**Hand-over after the visit to a builder of small machine tools**

The customer builds feed axes for small milling machines, presses and handling gear. They need a flanged ball screw nut for new axes and as a spare, 5,000 a year. It is sold without the screw, so no ball may fall out before it is fitted. Their fitters want to mount it without special tools, and it must stand a 25 N pull in its packing without coming loose.

**What it must fit**
- Screw: 16 x 5, right hand, one start, to ISO 3408. It takes 3.175 mm balls on a 16.6 mm circle; the crest is 16 mm and the root about 13.4 mm. The journal next to the thread is 12 mm x 36 mm, then 10 mm x 15 mm.
- Housing: bore 28 H7, with four M4 threads in its face on a 38 mm circle, 30° either side of the flange's long axis.
- Grease line: M5 fitting, arriving along that axis.
- Room: the slot that the flange sits in is 38 mm high. The nut may be 40 mm long overall.

**What it must do**
- Carry 2 kN of thrust in both directions for 50 million turns, and peaks of 6 kN that press the flange against the housing.
- Run at 2,500 rpm.
- Have no more than 0.05 mm of axial play.
- Work in grease at 10 to 60 °C, behind bellows that let some fine chips and coolant mist through.

**Price and maker**
This is a mid-priced nut. Buyers compare prices, but a nut that runs rough comes back. The maker is a precision turning and milling shop that also hardens, grinds cylinders and moulds small parts. It has no thread grinder, and assembly is by hand at a bench.

## Design

**What the axis asks**

The screw fixes the ball, the ball circle and the lead, and the housing fixes the barrel. I am left with the way the balls return, the number of circuits, the flange, the seals and a way to ship the nut without its screw.

The life target sets the dynamic rating: 2 kN x 50^(1/3) = 7.4 kN. For the 6 kN peaks I design the body for 7 kN. At 2,500 rpm the nut travels 12.5 m a minute, so the balls must pass through their returns without meeting a step.

**Getting the balls back inside a 28 mm barrel**

The raceway is a gothic arch of two 1.65 mm arcs that touch the ball at 45°. Its bottom lies on a diameter of 19.8 mm, which leaves 4.1 mm of steel to the outside of the barrel. A return bore along the body, with end caps that turn the balls round, needs about 3.5 mm of that and leaves 0.3 mm on each side. A return tube has the same trouble, because it would stand out of a barrel that must enter a bore.

So each circuit is a single turn, closed by a deflector that lifts the balls over the screw's crest and puts them down one lead back. A deflector could be fitted through a window from outside, but the front one lies partly under the flange, and the others would break the ground fit. I fit them from inside, in half-round pockets 13 mm in diameter and 9 mm wide. The wall behind a pocket is 1.5 mm, and 1.2 mm where the grinding relief crosses it.

In the return the ball's centre rises 1.35 mm, so the ball clears the 16 mm crest by 0.06 mm. The channel is 3.5 mm wide, which gives 0.16 mm on each side of the ball. At each mouth the steel flanks are flared by 0.22 mm, so the ball takes up its load gradually.

**How many circuits**

About 12 of a circuit's 16 balls carry load at a time. By the ISO 3408-5 method I estimate 8.8 kN dynamic and 17 kN static for three circuits, still to be tested. The dynamic rating goes with the number of circuits to the power 0.86, so two would give about 6.2 kN, short of 7.4.

Four circuits, 90° apart, need 3 x 6.25 + 9 = 27.75 mm. At the 40 mm limit the two caps leave a body of 28.4 mm, so each end pocket would have a 0.3 mm wall, less than the bore's 0.4 mm chamfer. Three circuits, 120° apart and 6.67 mm along, fit a 24.5 mm body with 1.1 mm beyond the end pockets. Their side forces cancel. About one ball's length stays free in each circuit.

At 7 kN a loaded ball takes 7,000 / (36 x sin 45° x cos 5.5°) = 276 N.

**Flange and body**

The usual flange for this size is 40 mm across its flats and does not enter a 38 mm slot. Mine is 46 mm in diameter with flats 34.5 mm apart. A 7 mm M4 head on the 38 mm circle reaches a radius of 22.5 mm, inside the 23 mm rim, and clears the raised collar under the front cap by 0.5 mm. The flange is 7 mm thick, so the M5 port in its rim has 1 mm of wall on each side. Its 1.2 mm duct opens on the land between two grooves.

A peak pulls the barrel away from the flange. The weakest ring is at the relief, where the groove and two pockets leave about 250 mm²: 7,000 / 250 = 28 MPa. When the thrust reverses, each bolt takes 2,000 / 4 = 500 N.

The body is 16MnCr5, turned from a slug. The raceway is cut in repeated threading passes and runs right through. Pockets are milled with a Woodruff cutter through the 17.2 mm bore, and holes are tapped while the steel is soft. The body is then case-hardened round the bore to 58 to 62 HRC. Without a thread grinder, I lap the raceway with a threaded lap, then grind the barrel and flange seat on a threaded mandrel, so that they run true to the raceway.

**Returns, caps and wipers**

The deflectors carry no thrust, so they can be moulded in PA6-GF30. At 15,000 a year that beats milling a curved channel in steel. The channel opens toward the axis to let the core out. Each is bonded in its pocket with oil-proof epoxy.

Each end has a polyurethane wiper in a PA6-GF30 cap. A felt ring would hold chips against the screw. The wiper has one thin lip of the screw's own section, 0.1 mm tight on the crest, and the rest of it clears the screw. The lip must stay in step with the thread, so a tab keys the wiper to the cap and a peg keys the cap to the body. The rear cap is 27.4 mm across and passes through the housing bore. Both caps are cored from the hidden side, with 1° of draft.

**Shipping without a screw**

The balls need something in place of the screw's root. A plain aluminium sleeve of 13.3 mm does this; the balls leave a 13.43 mm circle inside them. Its bore takes the stepped journal, 12.1 mm to a depth of 36.5 mm and then 10.2 mm to 51.2 mm, so it butts on the thread and the nut can be wound straight across. It is turned from bar.

Retaining rings would hold the nut on the sleeve but need pliers. I use two clips bent from 1.2 mm spring wire, which a fitter pulls off sideways. The front groove is 0.4 mm deep. The rear one is only 0.25 mm deep, because the wide bore lies under it and 0.35 mm of wall remains.

**Bought parts and assembly**

I buy the 48 balls, in one size group per nut, eight M1.6 x 7 cap screws with locking patches, and an M5 x 5 set screw that shuts the grease port.

1. Wash the body, bond in the deflectors and let them cure.
2. Fit the rear wiper and cap.
3. Grease the raceway and lay 16 balls in each circuit, entering the sleeve as the circuits fill.
4. Fit the front wiper and cap.
5. Run the nut on a test screw, measure play and drag, and wind it back onto the sleeve.
6. Fit the port plug and the clips.

**Check against the brief**

- Screw, journal, housing bore, M4 pattern and M5 line: met. The 3.175 mm balls run on the 16.6 mm circle, and the sleeve clears the journal's steps by 0.1 and 0.2 mm across. The barrel is 28 g6, 0.007 to 0.041 mm loose in H7. Four 4.5 mm holes lie on the 38 mm circle, 30° either side of the long axis, and the M5 port lies on that axis.
- Slot height 38 mm: met, 34.5 mm.
- Length 40 mm: met, 24.5 + 2 x 5.8 = 36.1 mm.
- Peak thrust 6 kN: to be tested on the balls and raceway. The body itself averages only 28 MPa at 7 kN; three times that at a corner is 84 MPa, against a yield point above 400 MPa.
- 50 million turns at 2 kN: to be tested. The estimate gives (8.8 / 2)³ = 85 million, if the lapped raceway is good enough.
- 2,500 rpm: to be tested, mainly for noise and wear at the deflector mouths.
- Play 0.05 mm: to be tested on every nut. With nominal balls and the same groove in the screw it is 4 x 0.008 / sin 45° = 0.045 mm, and slightly larger balls reduce it.
- 10 to 60 °C, chips and mist: to be tested on the bond and the wiper lip.
- 25 N pull: to be tested. I estimate that the shallower rear groove holds 40 N.
- Fitting without special tools or lost balls: the sizes allow it; to be tested with fitters.
- Price: not costed; lapping and hand assembly above all must be costed at 5,000 a year before release.

The lapped raceway is the main risk, since a ground one would be more exact; if it fails the life test, grinding must be bought in. Only the bond keeps a deflector off the screw, which is 0.25 mm away. That stays open: a positive stop is needed unless the bond proves itself, and it isn't in the model yet. The cap screws are tiny and take only 0.02 N m, so they rely on their patches; should any loosen in the 2,500 rpm test, the caps need another lock. The nut can also slide 7.7 mm between its clips, though the balls stay on the plain part of the sleeve.

design.py (build123d, millimetres) builds the pieces and their assembly, and ends with product, the parts list, where each made piece names the folder of its shop programs.

FILE: design.py
"""Flanged ball screw nut 16 x 5, right hand, on its transport sleeve."""
from math import acos, cos, degrees, dist, hypot, pi, radians, sin, tan

from build123d import *


# Ball track for a ball screw 16 x 5, right hand (ISO 3408): about 9 kN dynamic and 17 kN static
SCREW_D, LEAD = 16, 5
BALL_D, BALL_CIRCLE = 3.175, 16.6
ARCH_R, CONTACT, BALL_GAP = 1.65, 45, 0.008  # gothic arch of 0.52 ball diameters, as on its screw; the axial play is set by the choice of ball size
CIRCUITS, BALLS = 3, 16  # about one ball's length stays free in each circuit
BORE_D, BORE_CHAMFER = 17.2, 0.4
RETURN_AT, RETURN_SPAN, LIFT = 92, 72, 1.35  # the middle circuit's return; the caps are clocked with the outer two
STAGGER = 360 / CIRCUITS  # the returns are spread evenly round the bore, so that the balls' side forces cancel
CIRCUIT_STEP = LEAD * (1 + STAGGER / 360)
RACEWAY_AT = RETURN_AT - 180  # where the raceway passes z = 0
MOUTH_AT = 43  # from a return's middle to where the loaded track meets the deflector
LEAD_IN, LEAD_IN_AT, LEAD_IN_D = 0.22, 38, 8  # there a 45 degree cutter flares both flanks, flush with the return channel

BODY_D = 28 - 0.014  # the middle of g6
BODY_L, BODY_CHAMFER = 24.5, 0.2
FLANGE_D, FLANGE_T, FLATS, CHAMFER = 46, 7, 34.5, 0.4
COLLAR_D, COLLAR_H = 30, 0.5
BOLT_CIRCLE, BOLT_HOLE, BOLT_ANGLE = 38, 4.5, 30
RELIEF_W, RELIEF_D = 1.5, 27.4  # for the grinding wheel
POCKET_D, POCKET_AT, POCKET_W = 13, 6, 9  # a Woodruff seat in the bore for each deflector
PORT_D, PORT_CORE, PORT_THREAD, PORT_DEPTH = 5, 4.2, 7, 8.5  # grease port M5 in the far rim, which is too thin for M6
SPOT_D, SPOT_DEPTH, DUCT_D = 12, 0.3, 1.2  # the port's sealing face and its duct
PLUG_L, PLUG_KEY, PLUG_SOCKET, PLUG_SUNK = 5, 2.5, 2, 0.3  # ISO 4026, shuts the port until a nipple is fitted
END = BODY_L / 2
FACE = END - COLLAR_H
SEAT = FACE - FLANGE_T
PORT_X, PORT_Z = FLANGE_D / 2 - SPOT_DEPTH, FACE - FLANGE_T / 2
DUCT_Z = LEAD * (2 - RETURN_AT / 360)  # midway between two grooves

# Deflector
DEFLECTOR_BORE, BOND_LINE = 16.5, 0.05
CHANNEL_W, CHANNEL_WALL, CHANNEL_FLARE = 3.5, 2, 0.08

# Caps
CAP_H, CAP_WALL, DRAFT = 5.8, 1, 1
FRONT_D, FRONT_T, FRONT_BOSS, FRONT_SCREWS = 28.6, 4.2, 22, 25
REAR_D, REAR_T, REAR_EDGE = 27.4, 3.5, 0.1  # passes through the housing's bore
REAR_BOSS, REAR_SCREWS = 21.2, 24.2
MOUTH_D, CAP_EDGE, CAP_ROOT = 18.3, 0.4, 0.3
CORED = [(0, 62), (71, 24), (109, 24), (180, 62), (270, 62)]  # hollows behind the cap, by angle and span
CORED_ROOF = 1.6
PEG_AT, PEG_D, PEG_L, PEG_HOLE, PEG_DEPTH = 90, 1.5, 1.5, 1.6, 2  # the cap fits one way only, with the wiper in step with the raceway

# Cap screws M1.6 x 7: miniature pan head, JCIS 10-70 type 1; tightened to 0.02 Nm only, and held by their locking patch
SCREW_M, SCREW_PITCH, SCREW_L, SCREW_HOLE = 1.6, 0.35, 7, 1.7
HEAD_D, HEAD_H, CROSS_L, CROSS_W, CROSS_DEPTH = 2.4, 0.55, 1.4, 0.35, 0.4  # the recess is a plain cross
TAP_CORE, TAP_DEPTH, CORE_DEPTH = 1.25, 4.1, 5.2

# Wiper
LIP_BORE, NECK_D, SLIT_W, SLIT_AT = 13.2, 17.9, 0.5, -20
LIP_T, LIP_GRIP, RIB_R = 0.8, 0.1, 1.7  # only this lip touches the screw's crest and groove
WIPER_BORE, SLIT_DEPTH = 16.3, 0.4
WIPER_D, WIPER_T, WIPER_PLAY = 20.9, 1.5, 0.1  # its flange, centred in the cap
BEAD_W, BEAD_H, BEAD_SQUEEZE = 0.5, 2, 0.3  # the flange's rim, squeezed between cap and nut body
TAB_W, TAB_OUT = 2.4, 0.8

# Sleeve and clips
SLEEVE_D, SLEEVE_L, SLEEVE_OUT, SLEEVE_CHAMFER = 13.3, 52, 9.5, 0.3
# It goes over either end of the screw and butts on the thread: screw end 12 is 12 x 36, then 10 x 15
SLEEVE_BORE, SLEEVE_DEPTH, TIP_BORE, TIP_DEPTH, MOUTH_CHAMFER = 12.1, 36.5, 10.2, 51.2, 0.15
GROOVE_W, FRONT_GROOVE, REAR_GROOVE = 1.3, 12.5, 12.8  # the clips' seats; the rear one is shallower, over the wide bore
SAW_D = 10  # each groove runs out under its clip's legs
WIRE_D, LOOP_R, LOOP_AT, BEND_R = 1.2, 3.5, 9.8, 2.4
THROAT_ANGLE, LEG_ANGLE, LEG_L = 20, 26, 4.7
CLIP_TURN, FRONT_CLIP, REAR_CLIP = 15, 8, -37  # the clips' places, from the flange's face
CLIP_PULL, RUN_OFF = 40, 10  # the pull that takes a clip away; the turns that wind the nut onto its screw
CLIP_GRIP, CLIP_PRELOAD = 0.1, 3  # each jaw is bent so much closer than it sits, and the loop so many degrees further
GROOVES = [(d, SLEEVE_L - SLEEVE_OUT + z) for d, z in ((FRONT_GROOVE, FRONT_CLIP), (REAR_GROOVE, REAR_CLIP))]
HUG_R = (FRONT_GROOVE + WIRE_D) / 2 - CLIP_GRIP
WRAP = 90 + THROAT_ANGLE  # from the loop to where a jaw leaves the sleeve
NECK_ANGLE = degrees(acos((LOOP_R + BEND_R) / (HUG_R + BEND_R)))
NECK_L = LOOP_AT - (HUG_R + BEND_R) * sin(radians(NECK_ANGLE))
# From the loop to a tip: straight lengths, and bends as (radius, angle to the left)
CLIP_ARM = [NECK_L, (BEND_R, -NECK_ANGLE), (HUG_R, NECK_ANGLE + THROAT_ANGLE), (BEND_R, -THROAT_ANGLE - LEG_ANGLE), LEG_L]
UPWARD = (Align.CENTER, Align.CENTER, Align.MIN)


def polar(r, angle, z=0):
    return Vector(r * cos(radians(angle)), r * sin(radians(angle)), z)


def bolt_places():
    return [polar(BOLT_CIRCLE / 2, end + side * BOLT_ANGLE) for end in (0, 180) for side in (-1, 1)]


def screw_places(circle):
    return [polar(circle / 2, 45 + 90 * k) for k in range(4)]


def circuit_places():
    """From rear to front: x points to the middle of each circuit's return."""
    return [Pos(Z=k * CIRCUIT_STEP) * Rot(Z=RETURN_AT + k * STAGGER) for k in (-1, 0, 1)]


def end_places():
    """The front and the rear cap's place: z points outward, and x to the nearest return."""
    return [Rot(Z=RETURN_AT) * Rot(X=flip) * Rot(Z=STAGGER) * Pos(Z=END) for flip in (0, 180)]


def drill_point(d):
    return d / 2 / tan(radians(59))


def drilled(d, depth):
    """A blind hole from z = 0 downward, with the drill's point."""
    with BuildPart() as hole:
        with BuildSketch(Plane.XZ):
            Polygon((0, 0), (0, -depth - drill_point(d)), (d / 2, -depth), (d / 2, 0), align=None)
        revolve(axis=Axis.Z)
    return hole.part


def one_turn(section):
    """A section in the XZ plane, swept through one lead."""
    return Solid.sweep(section.face(), Edge.make_helix(LEAD, LEAD, BALL_CIRCLE / 2), is_frenet=True)


def arch_centre():
    """Radius and axial offset of the centres of the raceway's two arcs."""
    offset = ARCH_R - BALL_D / 2 - BALL_GAP
    return BALL_CIRCLE / 2 - offset * cos(radians(CONTACT)), offset * sin(radians(CONTACT))


def sector(radius, span):
    with BuildSketch() as fan:
        with BuildLine():
            rim = CenterArc((0, 0), radius, -span / 2, span)
            Polyline(rim @ 1, (0, 0), rim @ 0)
        make_face()
    return fan.sketch


def circuit_point(angle):
    """A ball's centre, by its angle from the return's middle. In the return it goes up the flank, over the crest, and one lead back."""
    angle = (angle + 180) % 360 - 180
    swing = sin(pi * max(-0.5, min(angle / RETURN_SPAN, 0.5)))
    return polar(BALL_CIRCLE / 2 + LIFT * (1 - swing**4), angle, LEAD * (angle / 360 - swing / 2))


def ball_train():
    """The balls of one circuit, each against the one before; the deepest are laid first."""
    train = [circuit_point(-STAGGER)]
    for step in range(36000):
        centre = circuit_point(step / 100 - STAGGER)
        if len(train) < BALLS and dist(centre, train[-1]) >= BALL_D:
            train.append(centre)
    return sorted(train, key=lambda c: -round(hypot(c.X, c.Y), 3))


def lead_in_centres():
    """Where the cutter stands at each end of each loaded track."""
    out = BALL_CIRCLE / 2 + (BALL_D / 2 + LEAD_IN) / cos(radians(CONTACT)) - LEAD_IN_D / 2
    return [(place * Pos(polar(out, side * LEAD_IN_AT, circuit_point(side * MOUTH_AT).Z))).position for place in circuit_places() for side in (-1, 1)]


def make_nut_body():
    """z = 0 is the middle of its length, and x the flange's long axis."""
    r, shift = arch_centre()
    with BuildSketch(Plane.XZ) as arch:
        with Locations((r, shift)):
            Circle(ARCH_R)
        with Locations((r, -shift)):
            Circle(ARCH_R, mode=Mode.INTERSECT)
    raceway = one_turn(arch.sketch).rotate(Axis.Z, RACEWAY_AT)
    with BuildPart() as body:
        # flange
        with BuildSketch(Plane.XY.offset(SEAT)):
            Circle(FLANGE_D / 2)
            Rectangle(FLANGE_D, FLATS, mode=Mode.INTERSECT)
            with Locations(bolt_places()):
                Circle(BOLT_HOLE / 2, mode=Mode.SUBTRACT)
        extrude(amount=FLANGE_T)
        chamfer([e for face in body.faces().filter_by(Plane.XY) for e in face.edges()], CHAMFER)
        # barrel with its relief, and the collar under the front cap
        with BuildSketch(Plane.XZ):
            Polygon((0, -END), (BODY_D / 2 - BODY_CHAMFER, -END), (BODY_D / 2, BODY_CHAMFER - END), (BODY_D / 2, SEAT - RELIEF_W),
                    (RELIEF_D / 2, SEAT - RELIEF_W), (RELIEF_D / 2, SEAT), (COLLAR_D / 2, FACE), (COLLAR_D / 2, END - BODY_CHAMFER),
                    (COLLAR_D / 2 - BODY_CHAMFER, END), (0, END), align=None)
        revolve(axis=Axis.Z)
        # bore, raceway, deflector pockets and lead-ins
        Hole(BORE_D / 2)
        chamfer(body.edges().filter_by(GeomType.CIRCLE).filter_by(lambda e: abs(e.radius - BORE_D / 2) < 0.01), BORE_CHAMFER)
        for k in range(-3, 3):
            add(Pos(Z=k * LEAD) * raceway, mode=Mode.SUBTRACT)
        with Locations([place * Pos(X=POCKET_AT) for place in circuit_places()]):
            Cylinder(POCKET_D / 2, POCKET_W, mode=Mode.SUBTRACT)
        with Locations([Pos(centre) * Rot(X=flip) for centre in lead_in_centres() for flip in (0, 180)]):
            Cone(LEAD_IN_D / 2, 0, LEAD_IN_D / 2, align=UPWARD, mode=Mode.SUBTRACT)
        # tapped holes and peg hole for each cap
        for end, circle in zip(end_places(), (FRONT_SCREWS, REAR_SCREWS)):
            with Locations([end * Pos(p) for p in screw_places(circle)]):
                add(drilled(TAP_CORE, CORE_DEPTH), mode=Mode.SUBTRACT)
                Hole(SCREW_M / 2, TAP_DEPTH)
            with Locations(end * Pos(polar(circle / 2, PEG_AT))):
                add(drilled(PEG_HOLE, PEG_DEPTH), mode=Mode.SUBTRACT)
        # spot-faced grease port; its duct opens on the land between two grooves
        with Locations(Plane((PORT_X, 0, PORT_Z), z_dir=(1, 0, 0))):
            Cylinder(SPOT_D / 2, 1, align=UPWARD, mode=Mode.SUBTRACT)
            Hole(PORT_CORE / 2, PORT_DEPTH)
            Hole(PORT_D / 2, PORT_THREAD)
        with Locations(Plane((PORT_X, 0, DUCT_Z), z_dir=(1, 0, 0))):
            Hole(DUCT_D / 2, PORT_X)
    return body.part


def channel():
    """The room of one return channel: a round roof, and walls that open toward the axis."""
    with BuildSketch() as u:
        with BuildLine():
            roof = CenterArc((0, 0), CHANNEL_W / 2, -90, 180)
            foot = CHANNEL_W / 2 + CHANNEL_FLARE
            Polyline(roof @ 1, (-CHANNEL_WALL, foot), (-CHANNEL_WALL, -foot), roof @ 0)
        make_face()
    sections = []
    for angle in range(-54, 55, 3):
        ahead = (circuit_point(angle + 0.01) - circuit_point(angle - 0.01)).normalized()
        sections.append(Plane(circuit_point(angle), x_dir=Vector(1, 0, 0) - ahead * ahead.X, z_dir=ahead) * u.wire())
    return Solid.make_loft(sections)


def make_deflector():
    """A single-turn return, bonded into its pocket from inside"""
    room = channel()
    with BuildPart() as deflector:
        with BuildSketch():
            with Locations((POCKET_AT, 0)):
                Circle(POCKET_D / 2 - BOND_LINE)
                Rectangle(POCKET_D, POCKET_D, align=(Align.MIN, Align.CENTER), mode=Mode.INTERSECT)
            Circle(DEFLECTOR_BORE / 2, mode=Mode.SUBTRACT)
        extrude(amount=POCKET_W / 2 - BOND_LINE, both=True)
        add(room, mode=Mode.SUBTRACT)
    return deflector.part


def cap(outside, thickness, boss, screws, edge):
    """A stepped ring that holds a wiper; z = 0 lies on the nut body."""
    lean, seat, mouth = tan(radians(DRAFT)), (WIPER_D + WIPER_PLAY) / 2, MOUTH_D / 2
    rim, ledge = outside / 2 - thickness * lean, BEAD_H - BEAD_SQUEEZE
    fans = [Rot(Z=angle) * sector(outside / 2 - CAP_WALL, span) for angle, span in CORED]
    with BuildPart() as part:
        with BuildSketch(Plane.XZ) as profile:
            Polygon((seat + ledge * lean, 0), (outside / 2, 0), (rim, thickness), (boss / 2, thickness),
                    (boss / 2 - (CAP_H - thickness) * lean, CAP_H), (mouth, CAP_H),
                    (mouth + (CAP_H - ledge) * lean, ledge), (seat, ledge), align=None)
            fillet(profile.vertices().sort_by_distance((boss / 2, thickness))[0], CAP_ROOT)
            chamfer([profile.vertices().sort_by_distance(corner)[0] for corner in ((rim, thickness), (boss / 2, CAP_H))], edge)
        revolve(axis=Axis.Z)
        # the hollows, the notch for the wiper's tab, and the peg
        with BuildSketch() as hollows:
            add(fans)
            Circle(seat + CAP_WALL, mode=Mode.SUBTRACT)
            fillet(hollows.vertices(), CAP_EDGE)
        extrude(amount=thickness - CORED_ROOF, taper=DRAFT, mode=Mode.SUBTRACT)
        with BuildSketch():
            with Locations((-seat - CAP_WALL / 2, 0)):
                Rectangle(2 * CAP_WALL, TAB_W + WIPER_PLAY)
        extrude(amount=ledge, taper=DRAFT, mode=Mode.SUBTRACT)
        with BuildSketch():
            with PolarLocations(screws / 2, 1, PEG_AT):
                Circle(PEG_D / 2)
        extrude(amount=-PEG_L, taper=DRAFT)
        with Locations(screw_places(screws)):
            Hole(SCREW_HOLE / 2)
    return part.part


def make_front_cap():
    return cap(FRONT_D, FRONT_T, FRONT_BOSS, FRONT_SCREWS, CAP_EDGE)


def make_rear_cap():
    return cap(REAR_D, REAR_T, REAR_BOSS, REAR_SCREWS, REAR_EDGE)


def make_wiper():
    """A ring that clears the screw, with one thin lip of the screw's own section; a slit in its face makes a scraping edge."""
    with BuildSketch(Plane.XZ) as ridge:
        with Locations((SCREW_D / 2 - LIP_GRIP, CIRCUIT_STEP - END)):
            Rectangle(RIB_R, LEAD - RIB_R / 2, align=(Align.MAX, Align.CENTER))
        with Locations([(BALL_CIRCLE / 2, CIRCUIT_STEP - END + side * LEAD / 2) for side in (-1, 1)]):
            Circle(RIB_R, mode=Mode.SUBTRACT)
    thread, rim, lip = one_turn(ridge.sketch), WIPER_D / 2, CAP_H - LIP_T
    with BuildPart() as wiper:
        with BuildSketch(Plane.XZ):
            Polygon((WIPER_BORE / 2, 0), (rim, 0), (rim, BEAD_H), (rim - BEAD_W, BEAD_H), (rim - BEAD_W, WIPER_T), (NECK_D / 2, WIPER_T),
                    (NECK_D / 2, CAP_H), (LIP_BORE / 2, CAP_H), (LIP_BORE / 2, lip), (WIPER_BORE / 2, lip), align=None)
        revolve(axis=Axis.Z)
        for k in (1, 2):
            add(Pos(Z=k * LEAD) * thread, mode=Mode.SUBTRACT)
        with Locations((-rim, 0, WIPER_T / 2)):
            Box(2 * TAB_OUT, TAB_W, WIPER_T)
        with BuildSketch(Plane.XY.offset(CAP_H)):
            with PolarLocations(rim, 1, SLIT_AT):
                Rectangle(rim, SLIT_W)
        extrude(amount=-SLIT_DEPTH, mode=Mode.SUBTRACT)
    return wiper.part


def make_sleeve():
    """z = 0 is the open end, and x points to the clips' loops."""
    with BuildPart() as sleeve:
        with BuildSketch():
            Circle(SLEEVE_D / 2)
        extrude(amount=SLEEVE_L)
        add(drilled(SLEEVE_BORE, SLEEVE_DEPTH), rotation=(180, 0, 0), mode=Mode.SUBTRACT)
        Hole(TIP_BORE / 2, TIP_DEPTH)
        chamfer(sleeve.edges().group_by(Axis.Z)[0], MOUTH_CHAMFER)
        chamfer(sleeve.edges().group_by(Axis.Z)[-1], SLEEVE_CHAMFER)
        for d, z in GROOVES:
            with BuildSketch(Plane.XY.offset(z)):
                with BuildLine(mode=Mode.PRIVATE) as saw:
                    CenterArc((0, 0), (d + SAW_D) / 2, -WRAP, 2 * WRAP)
                SlotArc(saw.wire(), SAW_D)
            extrude(amount=GROOVE_W / 2, both=True, mode=Mode.SUBTRACT)
    return sleeve.part


def clip_path():
    with BuildLine() as path:
        piece = CenterArc((LOOP_AT, 0), LOOP_R, 0, 90)
        for move in CLIP_ARM:
            if isinstance(move, tuple):
                piece = JernArc(piece @ 1, piece % 1, *move)
            else:
                piece = Line(piece @ 1, piece @ 1 + (piece % 1) * move)
        mirror(about=Plane.XZ)
    return path.wire()


def make_clip():
    path = clip_path()
    with BuildPart() as clip:
        with BuildSketch(Plane(path @ 0, z_dir=path % 0)):
            Circle(WIRE_D / 2)
        sweep(path=path)
    return clip.part


def make_cap_screw():
    with BuildPart() as screw:
        with BuildSketch(Plane.XZ) as half:
            Polygon((0, -SCREW_L), (SCREW_M / 2, -SCREW_L), (SCREW_M / 2, 0), (HEAD_D / 2, 0), (HEAD_D / 2, HEAD_H), (0, HEAD_H), align=None)
            fillet(half.vertices().group_by(Axis.X)[-1].sort_by(Axis.Y)[-1], 0.8 * HEAD_H)
        revolve(axis=Axis.Z)
        with BuildSketch(Plane.XY.offset(HEAD_H)):
            Rectangle(CROSS_L, CROSS_W)
            Rectangle(CROSS_W, CROSS_L)
        extrude(amount=-CROSS_DEPTH, mode=Mode.SUBTRACT)
    return screw.part


def make_port_plug():
    with BuildPart() as plug:
        with BuildSketch():
            Circle(PORT_D / 2)
        extrude(amount=-PLUG_L)
        with BuildSketch():
            RegularPolygon(PLUG_KEY / 2, 6, major_radius=False)
        extrude(amount=-PLUG_SOCKET, mode=Mode.SUBTRACT)
    return plug.part


def make_ball():
    with BuildPart() as ball:
        Sphere(BALL_D / 2)
    return ball.part


if __name__ == "__main__":
    nut = Pos(-FACE, 0, FLATS / 2) * Plane.YZ.location  # the flange's face is x = 0
    circuits = [nut * place for place in circuit_places()]
    front, rear = (nut * place for place in end_places())
    balls = [circuit * Pos(centre) for centre in ball_train() for circuit in circuits]
    deflector, wiper, screw, clip, ball = make_deflector(), make_wiper(), make_cap_screw(), make_clip(), make_ball()
    assembly = Compound(children=[
        nut * make_nut_body(),  # Nut body-1
        *[circuit * deflector for circuit in circuits],  # Deflector
        *[place * ball for place in balls],  # Ball
        front * make_front_cap(),  # Front cap-1
        rear * make_rear_cap(),  # Rear cap-1
        *[end * wiper for end in (front, rear)],  # Wiper
        *[front * Pos(p + (0, 0, FRONT_T)) * screw for p in screw_places(FRONT_SCREWS)],  # Cap screw
        *[rear * Pos(p + (0, 0, REAR_T)) * screw for p in screw_places(REAR_SCREWS)],  # Cap screw
        nut * Pos(PORT_X - PLUG_SUNK, 0, PORT_Z) * Rot(Y=90) * make_port_plug(),  # Port plug-1
        nut * Pos(Z=FACE + SLEEVE_OUT - SLEEVE_L) * Rot(Z=CLIP_TURN) * make_sleeve(),  # Sleeve-1
        *[nut * Pos(Z=FACE + z) * Rot(Z=CLIP_TURN) * clip for z in (FRONT_CLIP, REAR_CLIP)],  # Clip
    ])

    AXIS, FORE, AFT = [0, 0, FLATS / 2], [1, 0, 0], [-1, 0, 0]
    CLIP_WAY = [0, cos(radians(CLIP_TURN)), sin(radians(CLIP_TURN))]
    RACE = list((circuits[1] * Pos(X=-(BALL_CIRCLE + BALL_D) / 2)).position)  # where the thrust enters the nut body
    DEFLECTORS = [f"Deflector-{n + 1}" for n in range(CIRCUITS)]

    def from_bore(name, place):
        """Through the bore, then outward into its pocket or the greased groove."""
        return {"put": [name], "path": [[0, -place.position.Y, FLATS / 2 - place.position.Z], [BODY_L + 2 * CAP_H, 0, 0]]}

    def close_end(name, n, way):
        return [{"put": [f"Wiper-{n}"], "from": way, "travel": 15}, {"put": [name], "from": way, "travel": 15},
                {"put": [f"Cap screw-{4 * n - k}" for k in range(4)], "from": way, "travel": 15}]

    product = {
        "name": "Flanged ball screw nut 16 x 5 on its transport sleeve",
        "yearly": 5000,
        "part_of": "ball screw feed axis of a machine tool",
        "pieces": {
            "Nut body": {"folder": "nut_body", "material": "case-hardening steel 16MnCr5", "finish": "steel"},
            "Deflector": {"folder": "deflector", "material": "PA6-GF30", "finish": "black plastic"},
            "Front cap": {"folder": "front_cap", "material": "PA6-GF30", "finish": "black plastic"},
            "Rear cap": {"folder": "rear_cap", "material": "PA6-GF30", "finish": "black plastic"},
            "Wiper": {"folder": "wiper", "material": "rubber PU", "finish": "#5f5c2c plastic"},
            "Sleeve": {"folder": "sleeve", "material": "aluminium 6061-T6", "finish": "aluminium"},
            "Clip": {"folder": "clip", "material": "spring steel", "finish": "blackened steel", "flexible": True},
            "Ball": {"bought": f"BALL {BALL_D}"},
            "Port plug": {"bought": f"ISO4026 M{PORT_D}x{PLUG_L}"},  # set with thread sealant
            "Cap screw": {"bought": f"miniature pan head screw M{SCREW_M}x{SCREW_L}, cross recess, locking patch", "material": "stainless steel 304",
                          "finish": "stainless steel", "grams": 0.1,
                          "threads": [{"male": True, "d": SCREW_M, "pitch": SCREW_PITCH, "from": [0, 0, 0], "to": [0, 0, -SCREW_L]}]},
        },
        "bodies": {"sleeve": ["Sleeve-1", "Clip-1"], "rear clip": ["Clip-2"],
                   "nut": ["Nut body-1", *DEFLECTORS, "Front cap-1", "Rear cap-1", "Wiper-1", "Wiper-2", "Port plug-1",
                           *[f"Cap screw-{n + 1}" for n in range(8)], *[f"Ball-{n + 1}" for n in range(len(balls))]]},
        "joins": [["Clip-1", "Sleeve-1", "clamp"],  # the front clip pulls off just as the rear one does
                  *[[name, "Nut body-1", "glue"] for name in DEFLECTORS]],  # oil-proof epoxy; the pocket sets the channel in line with the raceway
        "joints": [  # one clip is pulled, and the nut is wound off the sleeve's open end onto the machine's screw
            # The clip is sprung on: its jaws open about 0.8 each to pass the sleeve
            {"name": "unclip", "type": "slide", "on": "sleeve", "moves": "rear clip", "at": [REAR_CLIP, 0, FLATS / 2], "axis": CLIP_WAY, "range": [0, CLIP_PULL],
             "loose": True, "holds_by": ["Clip-2", "Sleeve-1"]},
            # The thread and the stroke are those of the machine's screw; on the plain sleeve the nut slides and spins
            {"name": "feed", "type": "screw", "on": "sleeve", "moves": "nut", "at": AXIS, "axis": AFT, "pitch": LEAD, "range": [0, 360 * RUN_OFF],
             "hosted": True, "comes_out": True, "after": {"unclip": CLIP_PULL}},
        ],
        "order": [
            {"put": ["Nut body-1"]},
            *[from_bore(name, circuit * Pos(X=POCKET_AT)) for name, circuit in zip(DEFLECTORS, circuits)],
            *close_end("Rear cap-1", 2, AFT),
            *[from_bore(f"Ball-{n}", place) for n, place in enumerate(balls, 1)],
            {"put": ["Sleeve-1"], "from": FORE, "travel": 60},  # it is entered bit by bit as the circuits fill
            *close_end("Front cap-1", 1, FORE),
            {"put": ["Port plug-1"], "from": [0, 1, 0], "travel": 15},
            {"put": ["Clip-1", "Clip-2"], "from": CLIP_WAY, "travel": 20},  # they spring open, and drop into their grooves
        ],
        "show": [{"move": {"unclip": CLIP_PULL}, "seconds": 1}, {"move": {"feed": 1080}, "seconds": 2},
                 {"move": {"feed": 0}, "seconds": 2}, {"move": {"unclip": 0}, "seconds": 1}],
        "stands": False,  # it is held for fitting, and bolted by its flange in use
        "spec": {"size": [SLEEVE_L, FLANGE_D, FLATS], "grams": 117,
                 "mates": [["Nut body-1", "ball nut 16"], ["Nut body-1", f"PCD {BOLT_CIRCLE}"], ["Nut body-1", f"M{PORT_D}"],
                           ["Nut body-1", f"ball screw {SCREW_D} x {LEAD}"]],
                 # The thrust runs from the screw through the balls to the flange and its bolts, never to the sleeve
                 "loads": [{"on": "Nut body-1", "newtons": 7000, "way": AFT, "at": RACE}]},
    }
